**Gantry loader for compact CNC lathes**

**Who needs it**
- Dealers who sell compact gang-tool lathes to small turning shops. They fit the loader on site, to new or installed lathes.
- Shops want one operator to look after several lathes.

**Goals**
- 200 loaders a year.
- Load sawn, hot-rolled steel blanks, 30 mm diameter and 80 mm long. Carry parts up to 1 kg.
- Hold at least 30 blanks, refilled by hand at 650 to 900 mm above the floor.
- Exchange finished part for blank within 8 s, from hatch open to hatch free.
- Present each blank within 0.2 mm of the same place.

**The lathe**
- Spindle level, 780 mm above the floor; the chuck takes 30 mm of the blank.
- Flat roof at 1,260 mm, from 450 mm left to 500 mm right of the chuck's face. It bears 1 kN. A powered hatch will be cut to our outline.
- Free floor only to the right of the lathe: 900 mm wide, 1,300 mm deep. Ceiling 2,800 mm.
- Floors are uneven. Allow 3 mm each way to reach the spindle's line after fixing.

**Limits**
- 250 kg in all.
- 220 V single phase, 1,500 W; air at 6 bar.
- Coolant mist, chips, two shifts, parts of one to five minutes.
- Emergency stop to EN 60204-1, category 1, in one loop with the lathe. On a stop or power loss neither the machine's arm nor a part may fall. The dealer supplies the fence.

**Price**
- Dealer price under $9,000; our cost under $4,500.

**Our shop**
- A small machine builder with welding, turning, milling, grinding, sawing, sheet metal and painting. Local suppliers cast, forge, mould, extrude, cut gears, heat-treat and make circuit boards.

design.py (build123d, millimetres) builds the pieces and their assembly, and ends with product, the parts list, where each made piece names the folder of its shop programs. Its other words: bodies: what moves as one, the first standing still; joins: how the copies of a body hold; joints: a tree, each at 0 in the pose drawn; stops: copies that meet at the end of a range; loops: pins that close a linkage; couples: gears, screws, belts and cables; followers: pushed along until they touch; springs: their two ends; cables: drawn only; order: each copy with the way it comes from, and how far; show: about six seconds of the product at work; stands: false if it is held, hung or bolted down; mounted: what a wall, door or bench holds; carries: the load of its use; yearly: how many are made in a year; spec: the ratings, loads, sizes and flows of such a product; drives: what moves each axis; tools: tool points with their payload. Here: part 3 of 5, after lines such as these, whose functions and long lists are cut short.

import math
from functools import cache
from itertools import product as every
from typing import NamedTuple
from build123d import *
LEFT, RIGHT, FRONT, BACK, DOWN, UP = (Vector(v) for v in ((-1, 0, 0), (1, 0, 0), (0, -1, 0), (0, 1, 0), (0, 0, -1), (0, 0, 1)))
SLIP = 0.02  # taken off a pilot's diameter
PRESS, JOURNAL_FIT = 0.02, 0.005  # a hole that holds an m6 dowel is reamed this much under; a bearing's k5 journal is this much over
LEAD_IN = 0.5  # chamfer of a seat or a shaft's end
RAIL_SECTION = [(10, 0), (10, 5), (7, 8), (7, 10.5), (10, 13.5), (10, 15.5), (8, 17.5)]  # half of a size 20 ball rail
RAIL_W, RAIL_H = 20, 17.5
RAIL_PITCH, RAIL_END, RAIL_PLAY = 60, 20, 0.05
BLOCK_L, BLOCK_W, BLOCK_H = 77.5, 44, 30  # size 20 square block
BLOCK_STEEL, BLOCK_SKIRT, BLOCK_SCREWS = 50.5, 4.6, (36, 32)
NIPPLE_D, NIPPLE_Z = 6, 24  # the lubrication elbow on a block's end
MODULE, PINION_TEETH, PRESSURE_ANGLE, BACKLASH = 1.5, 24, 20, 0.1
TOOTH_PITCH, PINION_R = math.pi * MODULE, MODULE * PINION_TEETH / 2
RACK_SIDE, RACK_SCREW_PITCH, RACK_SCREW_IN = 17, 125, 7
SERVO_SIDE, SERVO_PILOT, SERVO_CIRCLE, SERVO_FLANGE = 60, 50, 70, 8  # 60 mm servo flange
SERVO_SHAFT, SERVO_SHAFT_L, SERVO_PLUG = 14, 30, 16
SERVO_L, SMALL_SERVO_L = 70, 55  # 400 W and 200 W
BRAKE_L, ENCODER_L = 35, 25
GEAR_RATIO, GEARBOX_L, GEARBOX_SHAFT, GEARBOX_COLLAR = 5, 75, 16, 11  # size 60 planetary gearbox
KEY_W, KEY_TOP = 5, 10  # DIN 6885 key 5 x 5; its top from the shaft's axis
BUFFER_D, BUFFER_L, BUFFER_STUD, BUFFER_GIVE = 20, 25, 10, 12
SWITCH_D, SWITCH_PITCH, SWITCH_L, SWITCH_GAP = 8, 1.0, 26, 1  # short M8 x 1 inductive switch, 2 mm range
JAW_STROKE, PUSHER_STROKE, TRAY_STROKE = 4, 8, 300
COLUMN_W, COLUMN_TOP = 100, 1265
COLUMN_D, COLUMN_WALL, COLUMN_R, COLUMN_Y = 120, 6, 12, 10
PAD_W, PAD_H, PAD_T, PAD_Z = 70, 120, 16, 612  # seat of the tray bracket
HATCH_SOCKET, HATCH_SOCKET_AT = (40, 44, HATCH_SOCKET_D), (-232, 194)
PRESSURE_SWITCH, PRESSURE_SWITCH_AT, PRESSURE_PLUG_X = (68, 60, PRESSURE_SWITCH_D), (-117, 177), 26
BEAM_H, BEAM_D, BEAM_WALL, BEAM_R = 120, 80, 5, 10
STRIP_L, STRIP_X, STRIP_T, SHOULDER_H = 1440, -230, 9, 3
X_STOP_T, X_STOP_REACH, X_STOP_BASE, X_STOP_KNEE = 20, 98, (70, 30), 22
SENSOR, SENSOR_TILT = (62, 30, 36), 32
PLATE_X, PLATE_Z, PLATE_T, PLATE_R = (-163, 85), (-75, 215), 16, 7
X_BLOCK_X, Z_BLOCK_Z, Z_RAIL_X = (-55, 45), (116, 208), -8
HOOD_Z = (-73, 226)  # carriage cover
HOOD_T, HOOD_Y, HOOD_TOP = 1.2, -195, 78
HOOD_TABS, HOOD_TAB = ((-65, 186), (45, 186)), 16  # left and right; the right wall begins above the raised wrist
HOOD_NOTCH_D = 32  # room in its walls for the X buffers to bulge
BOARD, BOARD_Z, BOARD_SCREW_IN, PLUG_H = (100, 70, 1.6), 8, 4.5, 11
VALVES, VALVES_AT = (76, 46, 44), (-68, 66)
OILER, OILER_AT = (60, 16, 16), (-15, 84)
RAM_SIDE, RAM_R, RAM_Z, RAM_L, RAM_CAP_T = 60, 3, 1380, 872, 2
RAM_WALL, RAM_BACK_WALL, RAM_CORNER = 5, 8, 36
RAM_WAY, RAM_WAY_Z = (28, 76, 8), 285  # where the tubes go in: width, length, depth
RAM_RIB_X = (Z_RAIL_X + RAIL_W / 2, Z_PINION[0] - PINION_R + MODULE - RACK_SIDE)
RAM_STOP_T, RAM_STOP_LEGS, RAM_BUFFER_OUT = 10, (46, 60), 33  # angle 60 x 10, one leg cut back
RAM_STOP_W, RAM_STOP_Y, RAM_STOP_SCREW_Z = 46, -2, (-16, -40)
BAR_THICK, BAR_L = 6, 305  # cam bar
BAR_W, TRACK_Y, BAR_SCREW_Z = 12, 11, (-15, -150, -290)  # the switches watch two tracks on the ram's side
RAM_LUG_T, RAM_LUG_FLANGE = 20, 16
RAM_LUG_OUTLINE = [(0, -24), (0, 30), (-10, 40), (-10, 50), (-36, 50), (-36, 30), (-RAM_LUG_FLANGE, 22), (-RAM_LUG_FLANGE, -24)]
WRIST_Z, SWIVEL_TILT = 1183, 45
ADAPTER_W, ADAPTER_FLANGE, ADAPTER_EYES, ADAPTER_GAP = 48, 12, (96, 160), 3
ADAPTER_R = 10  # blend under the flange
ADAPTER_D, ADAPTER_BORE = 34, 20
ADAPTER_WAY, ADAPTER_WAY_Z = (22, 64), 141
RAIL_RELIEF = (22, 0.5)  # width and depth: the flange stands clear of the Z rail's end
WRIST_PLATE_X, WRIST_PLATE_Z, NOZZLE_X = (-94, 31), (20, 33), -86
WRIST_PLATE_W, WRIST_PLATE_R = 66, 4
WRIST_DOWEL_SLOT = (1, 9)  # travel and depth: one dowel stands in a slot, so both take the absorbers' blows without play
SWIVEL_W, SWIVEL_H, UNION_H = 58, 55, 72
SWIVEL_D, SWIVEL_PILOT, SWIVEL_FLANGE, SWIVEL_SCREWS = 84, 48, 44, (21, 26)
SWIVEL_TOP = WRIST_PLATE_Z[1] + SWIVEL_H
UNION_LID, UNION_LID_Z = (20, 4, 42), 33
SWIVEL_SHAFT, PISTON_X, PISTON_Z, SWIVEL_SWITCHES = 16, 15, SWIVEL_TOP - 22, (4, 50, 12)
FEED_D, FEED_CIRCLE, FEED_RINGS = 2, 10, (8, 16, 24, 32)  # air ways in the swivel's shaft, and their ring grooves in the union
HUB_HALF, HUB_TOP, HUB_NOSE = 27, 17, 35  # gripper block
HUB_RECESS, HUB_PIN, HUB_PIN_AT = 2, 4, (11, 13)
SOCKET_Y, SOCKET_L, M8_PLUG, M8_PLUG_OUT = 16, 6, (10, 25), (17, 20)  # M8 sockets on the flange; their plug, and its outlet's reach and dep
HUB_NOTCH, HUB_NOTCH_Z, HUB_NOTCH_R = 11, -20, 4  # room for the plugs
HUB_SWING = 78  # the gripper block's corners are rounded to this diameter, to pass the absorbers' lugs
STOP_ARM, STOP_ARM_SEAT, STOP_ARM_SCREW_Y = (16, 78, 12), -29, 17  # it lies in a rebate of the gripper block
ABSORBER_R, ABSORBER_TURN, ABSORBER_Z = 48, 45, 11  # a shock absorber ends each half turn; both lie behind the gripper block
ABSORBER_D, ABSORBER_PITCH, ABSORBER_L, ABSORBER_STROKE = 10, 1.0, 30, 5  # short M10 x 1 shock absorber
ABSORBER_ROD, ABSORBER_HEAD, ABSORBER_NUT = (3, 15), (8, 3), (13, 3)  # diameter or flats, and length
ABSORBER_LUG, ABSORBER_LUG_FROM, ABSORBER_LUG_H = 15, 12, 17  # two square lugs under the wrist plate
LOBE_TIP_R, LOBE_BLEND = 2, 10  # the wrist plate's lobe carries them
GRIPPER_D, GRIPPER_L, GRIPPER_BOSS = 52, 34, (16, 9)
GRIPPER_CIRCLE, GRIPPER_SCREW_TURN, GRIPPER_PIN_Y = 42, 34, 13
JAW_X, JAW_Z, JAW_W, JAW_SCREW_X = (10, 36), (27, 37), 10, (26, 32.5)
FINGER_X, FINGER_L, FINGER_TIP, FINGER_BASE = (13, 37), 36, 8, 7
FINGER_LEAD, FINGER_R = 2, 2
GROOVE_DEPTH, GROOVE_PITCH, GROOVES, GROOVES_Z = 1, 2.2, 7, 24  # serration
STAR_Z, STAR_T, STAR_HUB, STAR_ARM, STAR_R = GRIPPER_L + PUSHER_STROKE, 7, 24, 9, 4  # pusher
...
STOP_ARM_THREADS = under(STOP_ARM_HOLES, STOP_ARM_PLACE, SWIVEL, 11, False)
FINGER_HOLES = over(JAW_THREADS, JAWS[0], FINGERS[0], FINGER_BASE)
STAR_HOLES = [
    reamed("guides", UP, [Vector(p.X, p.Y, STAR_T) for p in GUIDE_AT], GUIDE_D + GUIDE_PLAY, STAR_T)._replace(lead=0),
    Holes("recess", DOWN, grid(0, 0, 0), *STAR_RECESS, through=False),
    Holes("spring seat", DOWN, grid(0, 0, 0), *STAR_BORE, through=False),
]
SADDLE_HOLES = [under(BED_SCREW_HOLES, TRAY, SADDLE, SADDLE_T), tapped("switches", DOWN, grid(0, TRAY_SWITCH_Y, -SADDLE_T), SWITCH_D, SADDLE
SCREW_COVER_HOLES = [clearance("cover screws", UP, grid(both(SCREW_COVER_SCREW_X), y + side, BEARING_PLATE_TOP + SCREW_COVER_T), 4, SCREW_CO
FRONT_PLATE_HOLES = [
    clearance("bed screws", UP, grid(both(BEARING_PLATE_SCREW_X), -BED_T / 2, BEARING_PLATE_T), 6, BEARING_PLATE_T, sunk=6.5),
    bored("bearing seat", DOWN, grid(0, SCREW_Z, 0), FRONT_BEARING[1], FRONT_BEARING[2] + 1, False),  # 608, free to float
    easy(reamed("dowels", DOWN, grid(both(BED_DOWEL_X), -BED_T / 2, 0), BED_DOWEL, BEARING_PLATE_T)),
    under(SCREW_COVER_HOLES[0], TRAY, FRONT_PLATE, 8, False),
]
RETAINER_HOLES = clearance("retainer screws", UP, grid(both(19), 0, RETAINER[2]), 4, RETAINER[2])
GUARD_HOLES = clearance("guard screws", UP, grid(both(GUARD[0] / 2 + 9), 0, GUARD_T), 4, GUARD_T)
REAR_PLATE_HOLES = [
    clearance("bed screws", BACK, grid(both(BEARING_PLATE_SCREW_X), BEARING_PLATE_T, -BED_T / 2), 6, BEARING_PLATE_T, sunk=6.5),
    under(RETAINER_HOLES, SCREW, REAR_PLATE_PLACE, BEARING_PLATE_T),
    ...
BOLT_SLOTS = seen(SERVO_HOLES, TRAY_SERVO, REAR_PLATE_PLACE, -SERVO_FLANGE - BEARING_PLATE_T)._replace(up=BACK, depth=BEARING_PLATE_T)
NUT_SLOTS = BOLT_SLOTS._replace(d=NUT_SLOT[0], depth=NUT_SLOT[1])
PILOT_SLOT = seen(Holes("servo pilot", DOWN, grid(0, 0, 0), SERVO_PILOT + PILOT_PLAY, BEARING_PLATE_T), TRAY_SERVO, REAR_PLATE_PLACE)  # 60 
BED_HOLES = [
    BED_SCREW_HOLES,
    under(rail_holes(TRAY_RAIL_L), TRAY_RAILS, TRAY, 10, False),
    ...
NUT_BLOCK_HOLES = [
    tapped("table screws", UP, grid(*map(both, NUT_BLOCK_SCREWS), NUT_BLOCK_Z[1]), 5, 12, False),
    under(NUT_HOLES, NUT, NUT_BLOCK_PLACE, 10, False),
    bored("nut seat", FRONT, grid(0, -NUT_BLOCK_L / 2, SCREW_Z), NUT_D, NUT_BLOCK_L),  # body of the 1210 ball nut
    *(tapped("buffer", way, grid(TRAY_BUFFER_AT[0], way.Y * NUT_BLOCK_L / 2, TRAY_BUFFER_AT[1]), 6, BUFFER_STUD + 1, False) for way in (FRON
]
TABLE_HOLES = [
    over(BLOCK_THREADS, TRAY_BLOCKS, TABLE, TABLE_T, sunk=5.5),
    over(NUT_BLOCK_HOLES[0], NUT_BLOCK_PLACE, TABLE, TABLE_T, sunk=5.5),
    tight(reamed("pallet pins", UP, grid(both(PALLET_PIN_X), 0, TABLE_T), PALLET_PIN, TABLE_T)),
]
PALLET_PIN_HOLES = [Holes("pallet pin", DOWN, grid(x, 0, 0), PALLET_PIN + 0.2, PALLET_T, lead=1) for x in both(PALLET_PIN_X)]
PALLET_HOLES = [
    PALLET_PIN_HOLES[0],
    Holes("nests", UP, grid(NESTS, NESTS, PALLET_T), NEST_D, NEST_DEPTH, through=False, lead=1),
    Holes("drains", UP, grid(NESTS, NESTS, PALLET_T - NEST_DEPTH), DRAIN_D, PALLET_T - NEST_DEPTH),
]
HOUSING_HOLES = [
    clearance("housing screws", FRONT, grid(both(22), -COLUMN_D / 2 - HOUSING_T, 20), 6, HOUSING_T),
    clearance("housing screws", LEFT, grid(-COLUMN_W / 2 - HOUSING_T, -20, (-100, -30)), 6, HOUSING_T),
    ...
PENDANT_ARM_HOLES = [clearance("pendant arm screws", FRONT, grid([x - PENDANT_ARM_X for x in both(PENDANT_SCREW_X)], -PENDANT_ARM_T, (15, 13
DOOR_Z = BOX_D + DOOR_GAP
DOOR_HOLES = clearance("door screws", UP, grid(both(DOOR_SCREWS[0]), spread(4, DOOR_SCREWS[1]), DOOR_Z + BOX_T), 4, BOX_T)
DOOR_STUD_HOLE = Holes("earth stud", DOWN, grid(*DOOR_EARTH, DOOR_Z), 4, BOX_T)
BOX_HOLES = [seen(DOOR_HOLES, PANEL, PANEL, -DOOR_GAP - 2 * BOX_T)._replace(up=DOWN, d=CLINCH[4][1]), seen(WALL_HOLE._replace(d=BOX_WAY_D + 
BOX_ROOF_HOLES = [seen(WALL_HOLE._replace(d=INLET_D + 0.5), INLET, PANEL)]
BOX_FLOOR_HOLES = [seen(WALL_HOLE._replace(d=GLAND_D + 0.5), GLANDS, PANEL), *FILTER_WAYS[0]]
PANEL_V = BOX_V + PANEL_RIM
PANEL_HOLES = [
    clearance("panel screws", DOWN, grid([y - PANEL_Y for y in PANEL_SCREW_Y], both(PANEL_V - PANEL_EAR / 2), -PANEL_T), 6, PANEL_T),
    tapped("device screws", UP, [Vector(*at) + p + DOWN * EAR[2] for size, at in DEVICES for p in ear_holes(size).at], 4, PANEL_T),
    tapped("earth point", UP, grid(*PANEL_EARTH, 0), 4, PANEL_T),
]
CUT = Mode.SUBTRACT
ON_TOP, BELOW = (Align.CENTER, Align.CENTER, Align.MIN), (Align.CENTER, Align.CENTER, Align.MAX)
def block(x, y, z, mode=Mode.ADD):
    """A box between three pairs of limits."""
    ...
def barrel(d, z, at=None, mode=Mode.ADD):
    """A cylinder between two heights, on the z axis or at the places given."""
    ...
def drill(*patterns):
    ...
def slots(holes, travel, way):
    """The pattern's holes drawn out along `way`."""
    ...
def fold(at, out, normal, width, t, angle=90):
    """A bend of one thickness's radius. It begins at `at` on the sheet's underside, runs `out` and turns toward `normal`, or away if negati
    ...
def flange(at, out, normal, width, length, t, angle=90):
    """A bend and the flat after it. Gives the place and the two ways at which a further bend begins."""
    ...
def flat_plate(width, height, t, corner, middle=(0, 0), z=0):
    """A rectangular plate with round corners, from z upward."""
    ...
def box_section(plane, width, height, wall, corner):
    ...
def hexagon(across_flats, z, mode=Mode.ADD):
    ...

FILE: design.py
def make_carriage_cover():
    t, top = HOOD_T, HOOD_Z[1] - 2 * HOOD_T
    x, depth = (PLATE_X[0] + t, PLATE_X[1] - t), -PLATE_T - 4 - HOOD_Y - 2 * t
    width, height, middle = x[1] - x[0], top - HOOD_Z[0], Vector(sum(x) / 2, HOOD_Y, (HOOD_Z[0] + top) / 2)
    with BuildPart() as cover:
        block(x, (HOOD_Y, HOOD_Y + t), (HOOD_Z[0], top))
        flange(middle + UP * height / 2, UP, BACK, width, HOOD_TOP, t)
        for way, edge, tabs in zip((LEFT, RIGHT), PLATE_X, HOOD_TABS):
            low = tabs[0] - HOOD_TAB / 2
            flange(Vector(middle.X, HOOD_Y, (low + top) / 2) + way * width / 2, way, BACK, top - low, depth, t)
            for z in tabs:
                block((edge, edge + way.X * t), (-PLATE_T - 4, 0), (z - HOOD_TAB / 2, z + HOOD_TAB / 2))
        barrel(HOOD_NOTCH_D, both(width), [frame((middle.X, -PLATE_T / 2, (BEAM_H + X_STOP_T) / 2), RIGHT)], CUT)
        drill(*HOOD_HOLES)
    return cover.part


def make_junction_board():
    with BuildPart() as board:
        flat_plate(*BOARD, 2)
        drill(BOARD_HOLES)
    return board.part


# ---------------------------------------------------------------- Ram
RAM_IN, RAM_BACK_IN = RAM_SIDE / 2 - RAM_WALL, RAM_SIDE / 2 - RAM_BACK_WALL
RAM_VOID = [(RAM_CORNER - RAM_IN, -RAM_IN), (RAM_IN, RAM_IN - RAM_CORNER), (RAM_IN, RAM_CORNER - RAM_IN), (RAM_CORNER - RAM_BACK_IN, RAM_BACK_IN)]
RAM_VOID += [(-x, y) for x, y in reversed(RAM_VOID)]


def make_ram():
    """An extrusion with a thick back, a rib that locates rail and rack, and solid corners for the end screws."""
    with BuildPart() as ram:
        with BuildSketch():
            RectangleRounded(RAM_SIDE, RAM_SIDE, RAM_R)
            with Locations((RAM_RIB_X[0], RAM_SIDE / 2)):
                Rectangle(RAM_RIB_X[1] - RAM_RIB_X[0], SHOULDER_H, align=Align.MIN)
            Polygon(*RAM_VOID, align=None, mode=CUT)
        extrude(amount=RAM_L)
        with BuildSketch(Plane.YZ.offset(-RAM_SIDE / 2)), Locations((0, RAM_WAY_Z)):
            SlotOverall(RAM_WAY[1], RAM_WAY[0], rotation=90)
        extrude(amount=RAM_WAY[2], mode=CUT)
        drill(*RAM_HOLES)
    return ram.part


def make_ram_cap():
    with BuildPart() as cap:
        flat_plate(RAM_SIDE, RAM_SIDE, RAM_CAP_T, RAM_R)
        drill(RAM_CAP_HOLES)
    return cap.part


def make_ram_stop():
    """A length of angle: one leg holds the buffer that catches the ram, the other trips the Z limit switch."""
    (reach, leg), t = RAM_STOP_LEGS, RAM_STOP_T
    with BuildPart() as stop:
        with BuildSketch(Plane.XZ):
            Polygon((0, t - leg), (t, t - leg), (t, 0), (reach, 0), (reach, t), (0, t), align=None)
        extrude(amount=RAM_STOP_W / 2, both=True)
        drill(*RAM_STOP_HOLES)
    return stop.part


def make_ram_lug():
    """Reaches back past the Z blocks to the top stop's buffer."""
    with BuildPart() as lug:
        with BuildSketch():
            Polygon(*RAM_LUG_OUTLINE, align=None)
        extrude(amount=RAM_LUG_T, dir=DOWN)
        drill(RAM_LUG_HOLES)
    return lug.part


def make_cam_bar():
    with BuildPart() as bar:
        block((0, BAR_THICK), both(BAR_W / 2), (-BAR_L, 0))
        drill(CAM_BAR_HOLES)
    return bar.part


# ---------------------------------------------------------------- Wrist
def slanted(x, z):
    """A point of the swivel's frame as the wrist sees it from the front."""
    p = point(Rot(0, SWIVEL_TILT, 0), x, 0, z)
    return p.X, p.Z


ADAPTER_TIP = slanted(-SWIVEL_W / 2 - ADAPTER_GAP, WRIST_PLATE_Z[1])
ADAPTER_NECK = ADAPTER_TOP - ADAPTER_FLANGE
ADAPTER_SIDES = [[(x, ADAPTER_TIP[1] + abs(x - ADAPTER_TIP[0])), (x, ADAPTER_NECK), (2 * x, ADAPTER_NECK)] for x in both(ADAPTER_W / 2)]
ADAPTER_OUTLINE = [*reversed(ADAPTER_SIDES[0]), ADAPTER_TIP, *ADAPTER_SIDES[1]]


def make_wrist_adapter():
    """The air tubes come down its bore and leave by the window."""
    with BuildPart() as adapter:
        with BuildSketch(Plane.XZ) as outline:
            Polygon(*ADAPTER_OUTLINE, (ADAPTER_W, ADAPTER_TOP), (-ADAPTER_W, ADAPTER_TOP), align=None)
            fillet(outline.vertices().sort_by_distance((0, ADAPTER_NECK, 0))[:2], ADAPTER_R)
            Rectangle(RAM_SIDE, ADAPTER_TOP, align=(Align.CENTER, Align.MIN), mode=Mode.INTERSECT)
        extrude(amount=ADAPTER_D / 2, both=True)
        block(both(RAM_SIDE / 2), both(RAM_SIDE / 2), (ADAPTER_NECK, ADAPTER_TOP))
        block(spread(2, RAIL_RELIEF[0], Z_RAIL_X), (RAM_SIDE / 2 - RAIL_RELIEF[1], RAM_SIDE / 2), (ADAPTER_NECK, ADAPTER_TOP), CUT)
        with BuildSketch(Plane.YZ), Locations((0, ADAPTER_WAY_Z)):
            SlotOverall(ADAPTER_WAY[1], ADAPTER_WAY[0], rotation=90)
        extrude(amount=ADAPTER_W / 2, both=True, mode=CUT)
        drill(*ADAPTER_HOLES)
    return adapter.part


LOBE_NOTCH, LOBE_TIPS = ([at_absorber(side, out, ABSORBER_LUG_TO) for side in both(1)] for out in spread(2, ABSORBER_LUG, ABSORBER_R))
LOBE_SLOPE = math.tan(math.radians(ABSORBER_TURN))
LOBE_ROOT = Vector(LOBE_TIPS[0].X - (LOBE_TIPS[0].Y - WRIST_PLATE_W / 2) / LOBE_SLOPE, WRIST_PLATE_W / 2)
LOBE_END = Vector(WRIST_PLATE_X[1], LOBE_TIPS[1].Y - (WRIST_PLATE_X[1] - LOBE_TIPS[1].X) * LOBE_SLOPE)
WRIST_PLATE_CORNERS = grid(WRIST_PLATE_X[0], (WRIST_PLATE_W / 2, -WRIST_PLATE_W / 2), 0) + grid(WRIST_PLATE_X[1], -WRIST_PLATE_W / 2, 0)
ABSORBER_LUGS = [frame(at_absorber(side, ABSORBER_R, ABSORBER_LUG_FROM + ABSORBER_LUG / 2), UP, at_absorber(side, 1, 0)) for side in both(1)]


def make_wrist_plate():
    """A lobe on its rear edge carries the absorbers' lugs; the notch between them leaves room for a spanner on the lock nuts."""
    with BuildPart() as plate:
        with BuildSketch(Plane.XY.offset(WRIST_PLATE_Z[1])) as outline:
            Polygon(*WRIST_PLATE_CORNERS, LOBE_END, LOBE_TIPS[1], *reversed(LOBE_NOTCH), LOBE_TIPS[0], LOBE_ROOT, align=None)
            for corners, radius in ((WRIST_PLATE_CORNERS, WRIST_PLATE_R), (LOBE_TIPS, LOBE_TIP_R), ([*LOBE_NOTCH, LOBE_ROOT], LOBE_BLEND)):
                fillet([outline.vertices().sort_by_distance(corner)[0] for corner in corners], radius)
        extrude(amount=-WRIST_PLATE_T - ABSORBER_LUG_H)
        with BuildSketch(Plane.XY.offset(WRIST_PLATE_Z[0])):
            Circle(WRIST_PLATE_X[1] - WRIST_PLATE_X[0])
            with Locations(*ABSORBER_LUGS):
                Rectangle(ABSORBER_LUG, ABSORBER_LUG, mode=CUT)
        extrude(amount=-ABSORBER_LUG_H, mode=CUT)
        slots(WRIST_PLATE_SLOT, WRIST_DOWEL_SLOT[0], BACK)
        chamfer(plate.faces().sort_by(Axis.Z)[-1].inner_wires()[0].edges(), LEAD_IN)
        drill(*WRIST_PLATE_HOLES, *ABSORBER_THREADS)
    return plate.part


HUB_REACH = HUB_HALF * math.sqrt(2)
HUB_HALF_OUTLINE = [(HUB_REACH - HUB_NOSE, -HUB_NOSE), (HUB_REACH, 0), (HUB_REACH - HUB_TOP / 2, HUB_TOP)]
HUB_OUTLINE = [*HUB_HALF_OUTLINE, *((-x, z) for x, z in reversed(HUB_HALF_OUTLINE))]
HUB_NOTCH_DEPTH = HUB_HALF - SOCKET_Y + HUB_NOTCH / 2


def make_gripper_block():
    """Two faces at right angles, each 45 degrees from the swivel's axis; air reaches the grippers through it, and their switches plug in through its notches."""
    with BuildPart() as hub:
        with BuildSketch(Plane.XZ):
            Polygon(*HUB_OUTLINE, align=None)
        extrude(amount=HUB_HALF, both=True)
        for way in (FRONT, BACK):
            with BuildSketch(Plane.XZ.offset(-way.Y * HUB_HALF)), Locations((0, HUB_NOTCH_Z)):
                RectangleRounded(HUB_NOTCH, 2 * HUB_HALF, HUB_NOTCH_R, align=(Align.CENTER, Align.MIN))
            extrude(amount=HUB_NOTCH_DEPTH, dir=-way, mode=CUT)
        barrel(HUB_SWING, (-HUB_NOSE, HUB_TOP), mode=Mode.INTERSECT)
        block((-HUB_REACH, STOP_ARM_SEAT), both(HUB_HALF), (HUB_TOP - STOP_ARM[2], HUB_TOP), CUT)
        drill(*HUB_HOLES, STOP_ARM_THREADS)
    return hub.part


def make_stop_arm():
    """Hardened. Each round end meets one absorber's flat head, and so pushes it squarely."""
    with BuildPart() as arm:
        with BuildSketch():
            SlotOverall(STOP_ARM[1], STOP_ARM[0], rotation=90)
        extrude(amount=STOP_ARM[2])
        drill(STOP_ARM_HOLES)
    return arm.part


def make_finger():
    """Serrated, so that it holds an oily blank. The three are centred by tightening them on a gauge bar."""
    inner, outer, back = *FINGER_X, FINGER_X[0] + FINGER_TIP
    with BuildPart() as finger:
        with BuildSketch(Plane.XZ) as outline:
            Polygon((inner, 0), (outer, 0), (outer, FINGER_BASE), (back, FINGER_BASE), (back, FINGER_L), (inner + FINGER_LEAD, FINGER_L), (inner, FINGER_L - 2 * FINGER_LEAD), align=None)
            fillet(outline.vertices().sort_by_distance((back, FINGER_BASE, 0))[0], FINGER_R)
            with Locations((inner, GROOVES_Z)), GridLocations(0, GROOVE_PITCH, 1, GROOVES):
                RegularPolygon(GROOVE_DEPTH, 4, mode=CUT)
        extrude(amount=JAW_W / 2, both=True)
        drill(FINGER_HOLES)
    return finger.part


def make_pusher_star():
    """Sprung, it seats the blank in the chuck when the fingers open."""
    with BuildPart() as star:
        with BuildSketch() as outline:
            Circle(STAR_HUB / 2)
            with PolarLocations(GRIPPER_CIRCLE / 4, 3, 60):
                SlotCenterToCenter(GRIPPER_CIRCLE / 2, STAR_ARM)
            fillet(outline.vertices().sort_by_distance((0, 0, 0))[:6], STAR_R)
        extrude(amount=STAR_T)
        barrel(STAR_HUB, (0, STAR_PAD))
        drill(*STAR_HOLES)
    return star.part


SPRING_L = PUSHER_STROKE + STAR_BORE[1]


def make_pusher_spring():
    """It stands round the gripper's boss."""
    with BuildPart() as spring:
        barrel(SPRING_D, (0, SPRING_L))
        barrel(SPRING_D - 2 * SPRING_WIRE, (0, SPRING_L), mode=CUT)
    return spring.part


# ---------------------------------------------------------------- Tray
def make_tray_arm():
    with BuildPart() as arm:
        with BuildSketch(Plane.XZ) as outline:
            Polygon(*((x, z - PAD_Z) for x, z in reversed(ARM_OUTLINE)), align=None)
            fillet(outline.vertices(), 6)
        extrude(amount=ARM_T, dir=FRONT)
        slots(ARM_SLOTS, ARM_SLOT, UP)
        drill(ARM_WAY)
    return arm.part


def make_tray_saddle():
    with BuildPart() as saddle:
        flat_plate(SADDLE_W, SADDLE_Y[1] - SADDLE_Y[0], SADDLE_T, 8, (0, sum(SADDLE_Y) / 2), -SADDLE_T)
        flat_plate(*SADDLE_TONGUE, SADDLE_T, 8, (0, SADDLE_TONGUE[1] / 2), -SADDLE_T)
        with BuildSketch(), Locations((0, SADDLE_WINDOW_Y)):
            RectangleRounded(*SADDLE_WINDOW, 15)
        extrude(amount=-SADDLE_T, mode=CUT)
        drill(*SADDLE_HOLES)
    return saddle.part


def make_tray_rib():
    length, root, tip = TRAY_RIB
    with BuildPart() as rib:
        with BuildSketch(Plane.YZ):
            Polygon((-length, 0), (-length, -tip), (0, 8 - root), (0, -8), (-8, 0), align=None)
        extrude(amount=TRAY_RIB_T / 2, both=True)
    return rib.part


RAIL_SEAT_X = [TRAY_RAIL_X - RAIL_W / 2 + x for x in (0, RAIL_SEAT[0])]


def make_tray_bed():
    """The nut block runs in its slot, through which chips fall."""
    with BuildPart() as bed:
        flat_plate(BED_W, BED_Y[1] - BED_Y[0], BED_T, BED_R, (0, sum(BED_Y) / 2), -BED_T)
        with BuildSketch():
            with Locations((0, BED_WINDOW_Y)):
                RectangleRounded(*BED_WINDOW, 15)
            with Locations((0, sum(BED_SLOT_Y) / 2)):
                RectangleRounded(BED_SLOT_W, BED_SLOT_Y[1] - BED_SLOT_Y[0], BED_SLOT_R)
            with Locations((0, BED_Y[0])):
                RectangleRounded(BED_NOTCH[0], 2 * BED_NOTCH[1], BED_SLOT_R)
        extrude(amount=-BED_T, mode=CUT)
        for side in both(1):
            block([side * x for x in RAIL_SEAT_X], BED_Y, (-RAIL_SEAT[1], 0), CUT)
        drill(*BED_HOLES)
    return bed.part


def make_front_bearing_plate():
    with BuildPart() as plate:
        flat_plate(FRONT_PLATE_W, BED_T + BEARING_PLATE_TOP, BEARING_PLATE_T, 2, (0, (BEARING_PLATE_TOP - BED_T) / 2))
        drill(*FRONT_PLATE_HOLES)
    return plate.part

def make_rear_bearing_plate():
    with BuildPart() as plate:
        with BuildSketch(Plane.XZ) as outline:
            Polygon(*reversed(REAR_PLATE), align=None)
            fillet(outline.vertices(), 5)
        extrude(amount=BEARING_PLATE_T, dir=BACK)
        drill(*REAR_PLATE_HOLES)
        for holes in (PILOT_SLOT, BOLT_SLOTS, NUT_SLOTS):
            slots(holes, BELT_SLOT, UP)
    return plate.part


def make_bearing_retainer():
    with BuildPart() as retainer:
        flat_plate(*RETAINER, 8)
        barrel(REAR_BEARING[1] - 4, (0, RETAINER[2]), mode=CUT)
        drill(RETAINER_HOLES)
    return retainer.part


NUT_BLOCK_STEPS = [z - NUT_BLOCK_PLAY for z in SCREW_COVER_Z]


def make_nut_block():
    """The screw cover passes between its horns. It is of steel, for the tray's switches to see."""
    (inner, outer), length, top = NUT_BLOCK_GROOVE, both(NUT_BLOCK_L / 2), NUT_BLOCK_Z[1]
    with BuildPart() as nut_block:
        block(both(NUT_BLOCK_W / 2), length, NUT_BLOCK_Z)
        block(both(outer), length, (NUT_BLOCK_STEPS[1], top), CUT)
        for side in both(1):
            block((side * inner, side * outer), length, (NUT_BLOCK_STEPS[0], top), CUT)
        drill(*NUT_BLOCK_HOLES)
    return nut_block.part


def make_screw_cover():
    """Keeps hands, chips and coolant off the ball screw; its ends lie on the bearing plates."""
    t, (low, top) = SCREW_COVER_T, SCREW_COVER_Z
    x, rear = SCREW_COVER_W / 2 - 2 * t, BED_Y[1] + BEARING_PLATE_T - 2 * t
    with BuildPart() as cover:
        block(both(x), (BED_Y[0] - BEARING_PLATE_T, rear), (top, top + t))
        flange(Vector(0, rear, top), BACK, UP, 2 * x, SCREW_COVER_LIP, t)
        for way in (LEFT, RIGHT):
            flange(Vector(way.X * x, sum(BED_Y) / 2, top + t), way, DOWN, BED_Y[1] - BED_Y[0] - 1, top - low - t, t)
        drill(*SCREW_COVER_HOLES)
    return cover.part


def make_tray_table():
    with BuildPart() as table:
        with BuildSketch():
            RectangleRounded(TABLE_SIDE, TABLE_SIDE, BED_R)
            with GridLocations(TABLE_SIDE, 0, 2, 1):
                RectangleRounded(2 * FINGER_NOTCH[0], FINGER_NOTCH[1], FINGER_NOTCH_R, mode=CUT)
        extrude(amount=TABLE_T)
        drill(*TABLE_HOLES)
    return table.part


def make_pallet():
    """Nests for 36 blanks of 30 mm bar; they drain into grooves in its underside."""
    with BuildPart() as pallet:
        flat_plate(PALLET_SIDE, PALLET_SIDE, PALLET_T, PALLET_R)
        with GridLocations(NEST_PITCH, 0, NEST_COUNT, 1):
            Box(DRAIN_GROOVE[0], PALLET_SIDE, DRAIN_GROOVE[1], align=ON_TOP, mode=CUT)
        slots(PALLET_PIN_HOLES[1], PALLET_SLOT, RIGHT)
        drill(*PALLET_HOLES)
    return pallet.part


def make_belt_guard():
    (width, length, depth), t = GUARD, GUARD_T
    x, y = width / 2 - 2 * t, length / 2 - 2 * t
    with BuildPart() as guard:
        block(both(x), both(y), (depth - t, depth))
        for way in (LEFT, RIGHT):
            flange(*flange(way * x + UP * depth, way, DOWN, 2 * y, depth - 4 * t, t), GUARD_LIP[0], GUARD_LIP[1], t, -90)
        for way in (FRONT, BACK):
            flange(way * y + UP * depth, way, DOWN, 2 * x, depth - 3 * t, t)
        drill(GUARD_HOLES)
    return guard.part


# ---------------------------------------------------------------- On the column
def make_air_housing():
    """Shields the filter-regulator, and is the shelf of the oil pump."""
    t, (low_left, low_right) = HOUSING_T, (z - HOUSING_TOP for z in HOUSING_LOW)
    x, y = (t - COLUMN_W / 2, HOUSING_RIGHT - 2 * t), (HOUSING_Y + 2 * t, -COLUMN_D / 2 - 2 * t)
    width, depth, middle = x[1] - x[0], y[1] - y[0], Vector(sum(x) / 2, sum(y) / 2, 0)
    with BuildPart() as housing:
        block(x, y, (-t, 0))
        flange(middle + RIGHT * width / 2, RIGHT, DOWN, depth, -low_right - 2 * t, t)
        flange(middle + LEFT * width / 2, LEFT, DOWN, depth, -low_left - 2 * t, t)
        block((-COLUMN_W / 2 - t, -COLUMN_W / 2), (y[1], y[1] + HOUSING_LAP), (low_left, -15))
        flange(Vector(0, y[1], 0), BACK, DOWN, COLUMN_W - 2 * COLUMN_R - 4, 30, t, -90)
        fold(middle + FRONT * depth / 2, FRONT, DOWN, width, t)
        with BuildSketch(Plane.XZ.offset(-HOUSING_Y)):
            Polygon((x[0], low_left), (x[1], low_right), (x[1], -2 * t), (x[0], -2 * t), align=None)
        extrude(amount=t, dir=BACK)
        drill(*HOUSING_HOLES)
    return housing.part


def make_pendant_arm():
    """It dips under the wrist's path, and is deep enough to take a blow on the stop button."""
    (run, dip), t, high, low = PENDANT_DIP, PENDANT_ARM_T, PENDANT_ARM_Z[1] - PENDANT_ARM_Z[0], PENDANT_LOW - PENDANT_ARM_Z[0]
    near, far = (PENDANT_Y - PENDANT_ARM.position.Y + side for side in (CRADLE[0] / 2, -CRADLE[0] / 2))
    with BuildPart() as arm:
        with BuildSketch(Plane.YZ):
            Polygon((-2 * t, 0), (-2 * t, high), (-run / 2, high), (-run, high - dip), (far, high - dip), (far, low), (near, low), (-5 * t, 0), align=None)
        extrude(amount=t, dir=RIGHT)
        flange(Vector(0, -2 * t, high / 2), BACK, RIGHT, high, PENDANT_SCREW_X + 11 - PENDANT_ARM_X - 2 * t, t)
        drill(*PENDANT_ARM_HOLES)
    return arm.part


def make_control_panel():
    """The back of the control box."""
    edge, tip, ear = BOX_U + PANEL_RIM, PANEL_EAR_Y - PANEL_Y, PANEL_V - PANEL_EAR
    half = [(edge, PANEL_V), (tip, PANEL_V), (tip, ear), (-edge, ear)]
    with BuildPart() as panel:
        with BuildSketch() as outline:
            Polygon(*half, *((u, -v) for u, v in reversed(half)), align=None)
            fillet(outline.vertices(), 4)
        extrude(amount=-PANEL_T)
        drill(*PANEL_HOLES)
    return panel.part


def make_control_box():
    """Face and side walls; it is seam-welded to panel, roof and floor."""
    t, u = BOX_T, BOX_U - 2 * BOX_T
    with BuildPart() as box:
        with BuildSketch(Plane.XY.offset(BOX_D)):
            Rectangle(2 * u, 2 * BOX_V)
            RectangleRounded(*OPENING, 3, mode=CUT)
        extrude(amount=-t)
        for way in (LEFT, RIGHT):
            flange(way * u + UP * BOX_D, way, DOWN, 2 * BOX_V, BOX_D - 2 * t, t)
        drill(*BOX_HOLES)
    return box.part


def box_end(way, holes):
    tip = COLUMN_Y + COLUMN_D / 2 + 2 - PANEL_Y
    with BuildPart() as end:
        with BuildSketch(Plane.XZ.offset(-way.Y * BOX_V)):
            Polygon((tip, 0), (BOX_U, 0), (BOX_U, BOX_D), (-BOX_U, BOX_D), (tip, BOX_RIB), align=None)
        extrude(amount=BOX_T, dir=way)
        drill(*holes)
    return end.part


def make_box_roof():
    return box_end(BACK, BOX_ROOF_HOLES)


def make_box_floor():
    return box_end(FRONT, BOX_FLOOR_HOLES)


def make_control_door():
    """A shallow pan; its rim lands on the box's face, which sets the gasket's squeeze."""
    t = BOX_T
    u, v = (side / 2 - 2 * t for side in DOOR)
    with BuildPart() as door:
        block(both(u), both(v), (DOOR_Z, DOOR_Z + t))
        for way, reach, width in ((LEFT, u, v), (RIGHT, u, v), (FRONT, v, u), (BACK, v, u)):
            flange(way * reach + UP * (DOOR_Z + t), way, DOWN, 2 * width, DOOR_GAP - t, t)
        drill(DOOR_HOLES, DOOR_STUD_HOLE)
    return door.part


def make_door_gasket():
    with BuildPart() as gasket:
        extrude(box_section(Plane.XY.offset(DOOR_Z), *GASKET, GASKET_W, GASKET_W + GASKET_R), amount=-GASKET_T)
    return gasket.part


# ---------------------------------------------------------------- Bought: guides and racks
def rail_section(grow=0):
    with BuildSketch(Plane.YZ, mode=Mode.PRIVATE) as section:
        Polygon(*RAIL_SECTION, *((-y, z) for y, z in reversed(RAIL_SECTION)), align=None)
        if grow:
            offset(amount=grow, kind=Kind.INTERSECTION)
    return section.sketch


def make_rail(length, shift=0):
    with BuildPart() as rail:
        extrude(rail_section(), amount=length / 2, both=True)
        drill(rail_holes(length, shift))
    return rail.part


def make_guide_block():
    with BuildPart() as guide:
        block(both(BLOCK_STEEL / 2), both(BLOCK_W / 2), (BLOCK_SKIRT, BLOCK_H))
        block(both(BLOCK_L / 2), both(BLOCK_W / 2 - 0.5), (BLOCK_SKIRT, BLOCK_H - 1))  # end caps and wipers
        barrel(NIPPLE_D, both(NIPPLE_D / 2), [frame(NIPPLE_AT, RIGHT)])
        extrude(rail_section(RAIL_PLAY), amount=BLOCK_L, both=True, mode=CUT)
        drill(BLOCK_THREADS)
    return guide.part


def make_rack(teeth):
    """Its pitch line is the x axis, with a gap at the origin."""
    lean, root = math.tan(math.radians(PRESSURE_ANGLE)), -1.25 * MODULE
    tooth = [(-TOOTH_PITCH / 4 + root * lean, root), (-TOOTH_PITCH / 4 + MODULE * lean, MODULE), (TOOTH_PITCH / 4 - MODULE * lean, MODULE), (TOOTH_PITCH / 4 - root * lean, root)]
    end, back = teeth * TOOTH_PITCH / 2, MODULE - RACK_SIDE
    with BuildPart() as rack:
        with BuildSketch():
            Polygon((-end, back), (end, back), (end, root), *reversed([(c + x, y) for c in spread(teeth, TOOTH_PITCH) for x, y in tooth]), (-end, root), align=None)
        extrude(amount=RACK_SIDE)
        drill(rack_holes(teeth))
    return rack.part


# ---------------------------------------------------------------- Bought: servos and gearboxes, with the flange's face at z = 0 and the shaft upward
def servo_section(z):
    """The motor's square, with its corners cut away for the driver."""
    with BuildSketch(Plane.XY.offset(z[0]), mode=Mode.PRIVATE) as section:
        Rectangle(SERVO_SIDE, SERVO_SIDE)
        with GridLocations(SERVO_SIDE, SERVO_SIDE, 2, 2):
            RectangleRounded(21, 21, 5, mode=CUT)
    extrude(section.sketch, amount=z[1] - z[0])


def servo_socket(z):
    block(both(9), (SERVO_SIDE / 2, SERVO_SIDE / 2 + SERVO_PLUG), (z - 8, z + 8))


def make_servo_stator(length, socket=True):
    with BuildPart() as stator:
        flat_plate(SERVO_SIDE, SERVO_SIDE, SERVO_FLANGE, 5, z=-SERVO_FLANGE)
        servo_section((-length, -SERVO_FLANGE))
        barrel(SERVO_PILOT - SLIP, (0, 3))
        if socket:
            servo_socket(14 - length)
        barrel(31, (10 - length, -12), mode=CUT)
        barrel(SERVO_SHAFT + 0.1, (-length, 3), mode=CUT)
        drill(SERVO_HOLES)
    return stator.part


def make_servo_rotor(length):
    with BuildPart() as rotor:
        barrel(SERVO_SHAFT, (1 - length, SERVO_SHAFT_L))
        chamfer(rotor.faces().sort_by(Axis.Z)[-1].edges(), LEAD_IN)
        barrel(30, (10.1 - length, -12.1))
        block(both(KEY_W / 2), (0, SERVO_SHAFT / 2 + 2), (SERVO_SHAFT_L - 18, SERVO_SHAFT_L - 2))
    return rotor.part


def make_servo_brake():
    with BuildPart() as brake:
        servo_section((-SERVO_L - BRAKE_L, -SERVO_L))
        servo_socket(-SERVO_L - BRAKE_L / 2)
    return brake.part


def make_servo_encoder(before):
    with BuildPart() as encoder:
        servo_section((-before - ENCODER_L, -before))
        chamfer(encoder.faces().sort_by(Axis.Z)[0].edges(), 1.5)
        servo_socket(-before - ENCODER_L / 2)
    return encoder.part


def make_gearbox_case():
    with BuildPart() as case:
        flat_plate(SERVO_SIDE, SERVO_SIDE, 14, 6, z=-14)
        barrel(SERVO_SIDE - 1, (-45, -14))
        flat_plate(SERVO_SIDE, SERVO_SIDE, GEARBOX_L - 45, 6, z=-GEARBOX_L)
        barrel(SERVO_PILOT - SLIP, (0, 3))
        for d, z in ((20.1, (-10, 3)), (44, (-28, -10)), (10.1, (-40, -28)), (32, (-GEARBOX_L, -40)), (SERVO_PILOT, (-GEARBOX_L, 4 - GEARBOX_L))):
            barrel(d, z, mode=CUT)
        drill(*GEARBOX_THREADS)
    return case.part


def make_gearbox_output():
    end = SHAFT_THREAD.at[0].Z
    with BuildPart() as output:
        barrel(43, (-26, -10.1))  # planet carrier
        barrel(20, (-10.1, GEARBOX_COLLAR))
        barrel(GEARBOX_SHAFT - SLIP, (GEARBOX_COLLAR, end))
        chamfer(output.faces().sort_by(Axis.Z)[-1].edges(), LEAD_IN)
        with BuildSketch(Plane.XY.offset(GEARBOX_COLLAR + 1)):
            RectangleRounded(KEY_TOP, KEY_W - SLIP, 0.4, align=(Align.MIN, Align.CENTER))
        extrude(amount=end - GEARBOX_COLLAR - 2)
        drill(SHAFT_THREAD)
    return output.part


def make_gearbox_input():
    floor = SERVO_SHAFT_L - GEARBOX_L
    with BuildPart() as hub:
        barrel(10, (-40.1, -26.5))  # sun
        barrel(30, (5 - GEARBOX_L, -40.1))
        barrel(SERVO_SHAFT + SLIP, (-GEARBOX_L, floor), mode=CUT)
        block(both(KEY_W / 2 + SLIP), (0, SERVO_SHAFT / 2 + 2.3), (-GEARBOX_L, floor), CUT)
    return hub.part


# ---------------------------------------------------------------- Bought: energy chains. A link runs along x from its eye to its pins, and bends toward +z
def link_pins(chain, x):
    """The inner tongues of a link or a fixed end, on the front side."""
    inner = chain.width / 2 - 2 * chain.wall - LINK_PLAY
    with BuildSketch(Plane.XZ.offset(inner), mode=Mode.PRIVATE) as tongue, Locations((x, 0)):
        Rectangle(0.55 * chain.pitch, 0.6 * chain.height, align=(Align.MAX, Align.CENTER))
        Circle(0.4 * chain.height)
    extrude(tongue.sketch, amount=chain.wall)
    barrel(0.44 * chain.height, (inner, chain.width / 2), [frame((x, 0, 0), FRONT)])
    barrel(0.3 * chain.height, (0, chain.width), [frame((x, 0, 0), FRONT)], CUT)


def make_chain_link(chain):
    half, nose, pitch = chain.height / 2, 0.34 * chain.height, chain.pitch
    bend, back = (half * math.tan(math.radians(angle / 2)) for angle in (LINK_BEND, LINK_BACK))
    with BuildPart() as link:
        with BuildSketch(Plane.XZ.offset(chain.width / 2 - chain.wall)):
            Polygon((bend, half), (0, 0), (back, -half), (pitch - back, -half), (pitch, 0), (pitch - bend, half), align=None)
            Circle(nose)
            Circle(0.22 * chain.height + LINK_PLAY, mode=CUT)
            with Locations((pitch, 0)):
                Circle(nose + 2 * LINK_PLAY, mode=CUT)
        extrude(amount=chain.wall)
        link_pins(chain, pitch)
        bar = (0.42 * pitch, 0.58 * pitch)
        block(bar, (2 * chain.wall - chain.width / 2, chain.wall - chain.width / 2), both(half))
        for z in ((half - BAR_T, half), (-half, BAR_T - half)):
            block(bar, (chain.wall - chain.width / 2, 0), z)
        mirror(about=Plane.XZ)
    return link.part


def chain_end_base(chain, way, lift):
    """The foot of an end bracket, and the clamp that takes the pull off the cables."""
    half = chain.height / 2
    x = (way * (half + 3), way * (half + 28))
    for z in ((-half, -chain.bundle / 2), (chain.bundle / 2, 0.3 * chain.height + BAR_T)):
        block((x[0], x[0] + way * 6), (-chain.width / 2, 0), z)
    block(x, (-chain.width / 2, 0), (-half - lift, BAR_T - half))
    block(x, (-chain.width / 2, 2 * chain.wall - chain.width / 2), (-half, 0.3 * chain.height))
    mirror(about=Plane.XZ)
    drill(chain_end_holes(chain, way)._replace(depth=BAR_T + lift))


def make_chain_fixed_end(chain):
    """Its cheeks are the back stop of the first link."""
    half = chain.height / 2
    with BuildPart() as end:
        with BuildSketch(Plane.XZ.offset(chain.width / 2 - chain.wall)):
            Polygon((-half - 4, -half), (-half * math.tan(math.radians(LINK_BACK / 2)), -half), (0, 0), (-half - 4, 0), align=None)
            Circle(0.34 * chain.height + 2 * LINK_PLAY, mode=CUT)
        extrude(amount=chain.wall)
        link_pins(chain, 0)
        chain_end_base(chain, -1, CHAIN_LIFT)
    return end.part


def make_chain_moving_end(chain, lift):
    """A pivoting end bracket."""
    with BuildPart() as end:
        with BuildSketch(Plane.XZ.offset(chain.width / 2 - chain.wall)):
            Circle(0.34 * chain.height)
            Rectangle(chain.height / 2 + 4, 0.22 * chain.height, align=(Align.MIN, Align.CENTER))
            Circle(0.22 * chain.height + LINK_PLAY, mode=CUT)
        extrude(amount=chain.wall)
        chain_end_base(chain, 1, lift)
    return end.part


# ---------------------------------------------------------------- Bought: air
UNION_PORTS = [Vector(-SWIVEL_W / 2 - 6, y, z) for z in (SWIVEL_TOP + 14, SWIVEL_TOP + 24) for y in (-7, 0, 7)]
UNION_SOCKET, SWITCH_SOCKET = Vector(-SWIVEL_W / 2 - 6, 0, SWIVEL_TOP + 35), Vector(10, SWIVEL_W / 2 + 4, SWIVEL_TOP + 17)
# Two of the union's fittings feed the actuator's pistons; the other four feed a ring groove each, and through the shaft a port of the flange.
PISTON_FEEDS = [(port, Vector(-PISTON_X - 5, 2 * port.Y, SWIVEL_TOP)) for port in (UNION_PORTS[0], UNION_PORTS[2])]
GRIPPER_FEEDS = list(zip([UNION_PORTS[1], *UNION_PORTS[3:]], HUB_HOLES[3].at, (SWIVEL_TOP + z for z in FEED_RINGS)))
SHAFT_END = SWIVEL_TOP + UNION_H - 10


def air_way(*corners):
    """A passage drilled from corner to corner."""
    for k, (a, b) in enumerate(zip(corners, corners[1:])):
        barrel(FEED_D + 0.4 * (k % 2), (0, (b - a).length + 0.5), [frame(a, b - a)], CUT)


def make_swivel_body():
    with BuildPart() as body:
        flat_plate(SWIVEL_W, SWIVEL_D - 12, SWIVEL_H, 3, z=WRIST_PLATE_Z[1])
        barrel(SWIVEL_PILOT - SLIP, (WRIST_PLATE_Z[1] - 4, WRIST_PLATE_Z[1]))
        barrel(24, both(SWIVEL_D / 2), [frame((x, 0, PISTON_Z), FRONT) for x in both(PISTON_X)])  # the two rack cylinders' end caps
        barrel(SWIVEL_FLANGE + 0.1, (WRIST_PLATE_Z[0], WRIST_PLATE_Z[1] + 10), mode=CUT)
        barrel(SWIVEL_SHAFT + 0.1, (WRIST_PLATE_Z[1], SWIVEL_TOP), mode=CUT)
        for _, foot in PISTON_FEEDS:
            chamber = Vector(-PISTON_X, math.copysign(SWIVEL_D / 2 - 9, foot.Y), PISTON_Z)
            barrel(20, both(3), [frame(chamber, FRONT)], CUT)
            air_way(foot, foot + DOWN * 6, chamber)
        drill(SWIVEL_THREADS, UNION_SEAT, SWIVEL_SWITCH_THREADS)
    return body.part


def make_swivel_flange():
    """One piece with the shaft, which is the rotor of the union and carries the slip rings. The two M8 sockets are wired to them."""
    face, neck = HUB_TOP - HUB_RECESS, WRIST_PLATE_Z[1] + 9.9
    with BuildPart() as output:
        barrel(SWIVEL_FLANGE - SLIP, (face, neck))
        barrel(SWIVEL_SHAFT, (face, SHAFT_END))
        barrel(HUB_PIN - SLIP, (face - 4, face), [HUB_PIN_AT])
        barrel(SWITCH_D, (0, SOCKET_L), SOCKETS)
        for _, port, ring in GRIPPER_FEEDS:
            lane = Vector(math.copysign(1, port.X), math.copysign(1, port.Y)).normalized() * FEED_CIRCLE / 2
            air_way(port, Vector(port.X, port.Y, neck - 4), lane + UP * (neck - 4), lane + UP * ring, 2 * lane + UP * ring)
        drill(FLANGE_THREAD)
    return output.part


def make_swivel_union():
    """The swivel unit's feed-through: sealed ring grooves round the shaft, and brushes above them. Seals and brushes are not drawn"""
    with BuildPart() as union:
        flat_plate(SWIVEL_W, SWIVEL_W, UNION_H, 5, z=SWIVEL_TOP)
        chamfer(union.faces().sort_by(Axis.Z)[-1].edges(), 2)
        barrel(6.5, (0, 7), [frame(p, RIGHT) for p in UNION_PORTS])
        barrel(10, (0, 7), [frame(UNION_SOCKET, RIGHT), frame(SWITCH_SOCKET, FRONT)])
        barrel(SWIVEL_SHAFT + 0.1, (SWIVEL_TOP, SHAFT_END + 1), mode=CUT)
        for port, foot in PISTON_FEEDS:
            air_way(port, port + RIGHT * 10, foot + UP * 4, foot)
        for port, _, ring in GRIPPER_FEEDS:
            barrel(SWIVEL_SHAFT + 4, spread(2, 3, ring), mode=CUT)
            air_way(port, port + RIGHT * 10, Vector(-SWIVEL_SHAFT / 2 - 5, port.Y / 2, ring), Vector(-SWIVEL_SHAFT / 2, port.Y / 2, ring))
        drill(UNION_HOLES, UNION_THREADS)
    return union.part


def make_union_lid():
    """Closes the brushes' terminals."""
    with BuildPart() as lid:
        with Locations((0, -SWIVEL_W / 2, SWIVEL_TOP + UNION_LID_Z)):
            Box(*UNION_LID, align=(Align.MIN, Align.MAX, Align.CENTER))
        drill(UNION_LID_HOLES)
    return lid.part


def make_swivel_switches():
    """They lie along a rack cylinder, 4 mm from its piston's magnets."""
    with BuildPart() as switches:
        with Locations((SWIVEL_W / 2, 0, PISTON_Z)):
            Box(*SWIVEL_SWITCHES, align=(Align.MIN, Align.CENTER, Align.CENTER))
        drill(SWIVEL_SWITCH_HOLES)
    return switches.part

def make_absorber_body():
    """It is screwed in or out by the slot in its tail to set the wrist's end position."""
    with BuildPart() as body:
        barrel(ABSORBER_D, (-ABSORBER_L, 0))
        chamfer(body.edges().filter_by(GeomType.CIRCLE), LEAD_IN)
        barrel(ABSORBER_ROD[0] + 0.05, (-ABSORBER_ROD[1] - 1, 0), mode=CUT)
        block(both(ABSORBER_D / 2), both(0.6), (-ABSORBER_L, 1.5 - ABSORBER_L), CUT)
    return body.part


def make_absorber_plunger():
    """At the end of the stroke its head lands on the body; a spring inside returns it."""
    with BuildPart() as plunger:
        barrel(ABSORBER_ROD[0], (-ABSORBER_ROD[1], 0))
        barrel(ABSORBER_HEAD[0], (0, ABSORBER_HEAD[1]))
    return plunger.part


def make_m8_plug():
    (d, length), (reach, depth) = M8_PLUG, M8_PLUG_OUT
    with BuildPart() as plug:
        barrel(d, (0, length))
        barrel(d - 3, (0, reach), [frame((0, 0, depth), RIGHT)])
        barrel(SWITCH_D, (0, SOCKET_L), mode=CUT)
    return plug.part


def jaw_section(grow=0):
    with BuildSketch(Plane.YZ, mode=Mode.PRIVATE) as section, Locations((0, JAW_Z[0] - grow)):
        Rectangle(JAW_W + 2 * grow, JAW_Z[1] - JAW_Z[0] + 2 * grow, align=(Align.CENTER, Align.MIN))
        Rectangle(JAW_W + 4 + 2 * grow, 3 + 2 * grow, align=(Align.CENTER, Align.MIN))
    return section.sketch


def make_gripper_body():
    with BuildPart() as body:
        barrel(GRIPPER_D, (0, GRIPPER_L))
        chamfer(body.edges().filter_by(GeomType.CIRCLE), 1)
        for turn in (0, 120, 240):
            extrude(Rot(0, 0, turn) * Pos(JAW_X[0], 0, 0) * jaw_section(0.05), amount=GRIPPER_D / 2, mode=CUT)
        barrel(GRIPPER_BOSS[0], (GRIPPER_L, GRIPPER_L + GRIPPER_BOSS[1]))
        barrel(GRIPPER_PINS.d - SLIP, (-3, 0), GRIPPER_PINS.at)
        with Locations((0, 0, 3)), PolarLocations(GRIPPER_D / 2, 2, 90):
            Box(4, 4, 20, align=ON_TOP)  # magnetic switches
        drill(GRIPPER_HOLES, GRIPPER_THREADS, GRIPPER_PORTS._replace(up=DOWN, depth=3))
    return body.part


def make_gripper_jaw():
    with BuildPart() as jaw:
        extrude(Pos(JAW_X[0], 0, 0) * jaw_section(), amount=JAW_X[1] - JAW_X[0])
        drill(JAW_THREADS)
    return jaw.part


def make_pusher_guide():
    length = PUSHER_STROKE + STAR_T
    with BuildPart() as guide:
        barrel(3, (-5, 0))
        barrel(GUIDE_D, (0, length))
        barrel(7, (length, length + 3))
        hexagon(2, (length + 1, length + 3), CUT)
    return guide.part


def make_nozzle():
    with BuildPart() as nozzle:
        barrel(5, (-WRIST_PLATE_T, 0))
        hexagon(9, (0, 9))
        barrel(7, (0, 11), [frame((0, 0, 5), LEFT)])
        barrel(2, (-WRIST_PLATE_T, 6), mode=CUT)
        barrel(2, (0, 11), [frame((0, 0, 5), LEFT)], CUT)
    return nozzle.part


VALVE_PORTS = [Vector(x, VALVES[1] / 2 + 6, z) for x in spread(4, 13) for z in (5, 12)]


def make_valve_manifold():
    with BuildPart() as manifold:
        block(both(VALVES[0] / 2), both(VALVES[1] / 2), (0, VALVE_HOLES.depth))
        with Locations((0, 0, VALVE_HOLES.depth)), GridLocations(13, 0, 4, 1):
            Box(11, VALVES[1], VALVES[2] - VALVE_HOLES.depth, align=ON_TOP)
        barrel(6.5, (0, 7), [frame(p, FRONT) for p in VALVE_PORTS])
        drill(VALVE_HOLES)
    return manifold.part


def make_dump_valve():
    """Without current it shuts off the supply and vents the line."""
    width, depth, _ = REGULATOR
    with BuildPart() as valve:
        flat_plate(width, depth, AIR_BODY_H, 4, z=-AIR_BODY_H)
        with Locations((0, 0, -AIR_BODY_H)):
            Box(*DUMP_COIL, align=BELOW)
        barrel(14, (0, width / 2 + 12), [frame((0, 0, AIR_PORT_Z), way) for way in (LEFT, RIGHT)])  # G1/4 push-in fitting, and silencer
        barrel(8, (0, 12), [frame(GAUGE_PORT, RIGHT)])
        drill(REGULATOR_THREADS)
    return valve.part


def make_regulator():
    width, depth, height = REGULATOR
    with BuildPart() as regulator:
        flat_plate(width, depth, AIR_BODY_H, 4, z=-AIR_BODY_H)
        barrel(34, (-height, -AIR_BODY_H))
        barrel(14, (0, depth / 2 + 12), [frame((0, 0, AIR_PORT_Z), FRONT)])  # G1/4 push-in fitting
        drill(REGULATOR_THREADS)
    return regulator.part


def make_pressure_switch():
    width, height, depth = PRESSURE_SWITCH
    with BuildPart() as switch:
        flat_plate(width - 16, height, depth, 12, (-8, 0))
        drill(PRESSURE_SWITCH_HOLES, PLUG_THREAD)
    return switch.part


def make_pressure_plug():
    width, height, depth = PRESSURE_SWITCH
    with BuildPart() as plug:
        with BuildSketch(Plane.YZ.offset(width / 2 - 16)), Locations((0, depth / 2)):
            SlotOverall(height - 4, depth - 2)
        extrude(amount=16)
        fillet(plug.faces().sort_by(Axis.X)[-1].edges(), 6)
        drill(PLUG_HOLE)
    return plug.part


def make_oil_pump():
    width, depth, height = PUMP
    with BuildPart() as pump:
        flat_plate(width, depth, height, 8)
        fillet(pump.faces().sort_by(Axis.Z)[-1].edges(), 4)
        flat_plate(width, depth + 30, PUMP_HOLES.depth, 5)
        drill(PUMP_HOLES)
    return pump.part


def make_oil_cap():
    with BuildPart() as cap:
        barrel(20, (PUMP[2], PUMP[2] + 14), [(-18, -25)])
    return cap.part


def make_oil_distributor():
    with BuildPart() as distributor:
        Box(*OILER, align=ON_TOP)
        drill(OILER_HOLES)
    return distributor.part


# ---------------------------------------------------------------- Bought: tray drive
def make_ball_screw():
    """The end screw clamps pulley and rear bearing against its shoulder; the flat takes the pulley's set screw."""
    with BuildPart() as screw:
        barrel(SCREW_D, (-SCREW_L, -REAR_BEARING[2]))
        barrel(FRONT_BEARING[0] + JOURNAL_FIT, (-SCREW_L - FRONT_BEARING[2], -SCREW_L))
        barrel(REAR_BEARING[0] + JOURNAL_FIT, (-REAR_BEARING[2], 0))
        barrel(REAR_BEARING[0], (0, SCREW_END_THREAD.at[0].Z))
        chamfer(screw.faces().filter_by(Axis.Z).sort_by(Axis.Z)[::4].edges(), LEAD_IN)
        block(both(5), (PULLEY_FLATS[0], 6), (PULLEY_COLLAR, PULLEY_L), CUT)
        drill(SCREW_END_THREAD)
    return screw.part


def make_ball_nut():
    across, flats, t = NUT_FLANGE
    with BuildPart() as nut:
        barrel(across, (0, t))
        Box(across, flats, 2 * t, mode=Mode.INTERSECT)
        barrel(NUT_D - SLIP, (2 - NUT_BLOCK_L, 0))
        barrel(SCREW_D + 0.1, (-NUT_BLOCK_L, t), mode=CUT)
        drill(NUT_HOLES)
    return nut.part


def make_bearing_ring(size, ring):
    bore, outside, width = size
    step = 0.32 * (outside - bore)
    with BuildPart() as bearing:
        barrel(bore + step if ring == "inner" else outside, (0, width))
        barrel(bore if ring == "inner" else bore + step + 0.1, (0, width), mode=CUT)
    return bearing.part


def make_pulley(bore, hub, set_screw, keyed=False):
    (rim, t), length = PULLEY_FLANGE, PULLEY_L
    with BuildPart() as pulley:
        with BuildSketch(Plane.XY.offset(PULLEY_COLLAR)):
            Circle(PULLEY_D / 2)
            with PolarLocations(PULLEY_D / 2 - 0.5, PULLEY_TEETH):
                Circle(1.6, mode=CUT)
        extrude(amount=length - PULLEY_COLLAR)
        barrel(hub, (0, PULLEY_COLLAR))
        barrel(rim, (PULLEY_COLLAR, PULLEY_COLLAR + t))
        barrel(rim, (length - t, length))
        barrel(bore + SLIP, (0, length), mode=CUT)
        if keyed:
            block(both(KEY_W / 2 + SLIP), (0, bore / 2 + 2.3), (0, length), CUT)
        drill(set_screw)
    return pulley.part


def make_belt():
    with BuildPart() as belt:
        with BuildSketch(Plane.XY.offset(PULLEY_MID)), Locations((0, -BELT_CENTRES / 2)):
            SlotCenterToCenter(BELT_CENTRES, PULLEY_D + 2 * BELT_T, rotation=90)
            SlotCenterToCenter(BELT_CENTRES, PULLEY_D, rotation=90, mode=CUT)
        extrude(amount=BELT_W / 2, both=True)
    return belt.part


def make_buffer(d, length):
    with BuildPart() as buffer:
        barrel(d, (0, length))
        fillet(buffer.faces().sort_by(Axis.Z)[-1].edges(), 3)
        barrel(6, (-BUFFER_STUD, 0))
    return buffer.part


# ---------------------------------------------------------------- Bought: electrics
def make_barrel_switch():
    with BuildPart() as switch:
        barrel(SWITCH_D, (0, SWITCH_L))
    return switch.part


def make_hatch_socket():
    """The valve and the switches of the lathe's roof hatch plug in here."""
    with BuildPart() as switch:
        flat_plate(*HATCH_SOCKET, 3)
        drill(HATCH_SOCKET_HOLES)
    return switch.part


def make_part_sensor():
    with BuildPart() as sensor:
        Box(*SENSOR, align=BELOW)
        fillet(sensor.edges().filter_by(Axis.Y), 3)
        barrel(14, (-SENSOR[2] - 1.5, -SENSOR[2]), grid(both(12), 0, 0))  # lenses
        drill(SENSOR_THREADS)
    return sensor.part


def make_pendant():
    """It hangs by the loop on its back, and lifts off."""
    width, height, depth = PENDANT
    (post, loop, bar), shoulder, gap = HOOK_LOOP, CRADLE[1] / 2 - HOOK[1], HOOK[2] + 0.5
    with BuildPart() as pendant:
        flat_plate(width, height, depth, 22)
        fillet(pendant.faces().sort_by(Axis.Z)[-1].edges(), 8)
        block(both(45), (-10, 52), (depth - 1, depth), CUT)  # screen
        with Locations((0, -50, depth)), GridLocations(19, 17, 5, 4):
            Box(14, 12, 1.5, align=ON_TOP)  # keys
        barrel(16, (0, 30), [frame((0, 5 - height / 2, depth / 2), FRONT)])  # bend guard
        block(both(HOOK[0] / 2 + 1 + post), (shoulder, shoulder + loop), (-gap - bar, 0))
        block(both(HOOK[0] / 2 + 1), (shoulder, shoulder + loop), (-gap, 0), CUT)
    return pendant.part


def make_stop_button():
    at = [(0, PENDANT[1] / 2 - 28, PENDANT[2])]
    with BuildPart() as button:
        barrel(18, (0, 8), at)
        barrel(30, (8, 17), at)
        fillet(button.faces().sort_by(Axis.Z)[-1].edges(), 4)
    return button.part


def make_pendant_cradle():
    width, height, depth = CRADLE
    rise, shoulder = height / 2 * math.tan(math.radians(PENDANT_LEAN)), height / 2 - HOOK[1]
    with BuildPart() as cradle:
        with BuildSketch(Plane.YZ):
            Polygon((-height / 2, 0), (height / 2, 0), (height / 2, depth + rise), (-height / 2, depth - rise), align=None)
        extrude(amount=width / 2, both=True)
        with Locations(CRADLE_PLACE.inverse() * PENDANT_PLACE):
            block(both(width), (shoulder, height), both(2 * depth), CUT)
            block(both(HOOK[0] / 2), (shoulder, height / 2), (-HOOK[2], 0))
        drill(CRADLE_THREADS)
    return cradle.part


def make_device(size, fins=0):
    """A unit of the control box: a case on two ears, with a row of terminals at each end of its face."""
    width, height, depth = size
    with BuildPart() as device:
        block(both(width / 2), both(height / 2), (0, depth - 6))
        block(both(EAR[0] / 2), both(height / 2 + EAR[1]), (0, EAR[2]))
        with Locations((0, 0, depth - 6)), GridLocations(0, height - 16, 1, 2):
            Box(width - 4, 12, 6, align=ON_TOP)
        if fins:
            with Locations((0, 0, depth - 6)), GridLocations(9, 0, fins, 1):
                Box(2, height - 50, 6, align=ON_TOP)
        drill(ear_holes(size))
    return device.part
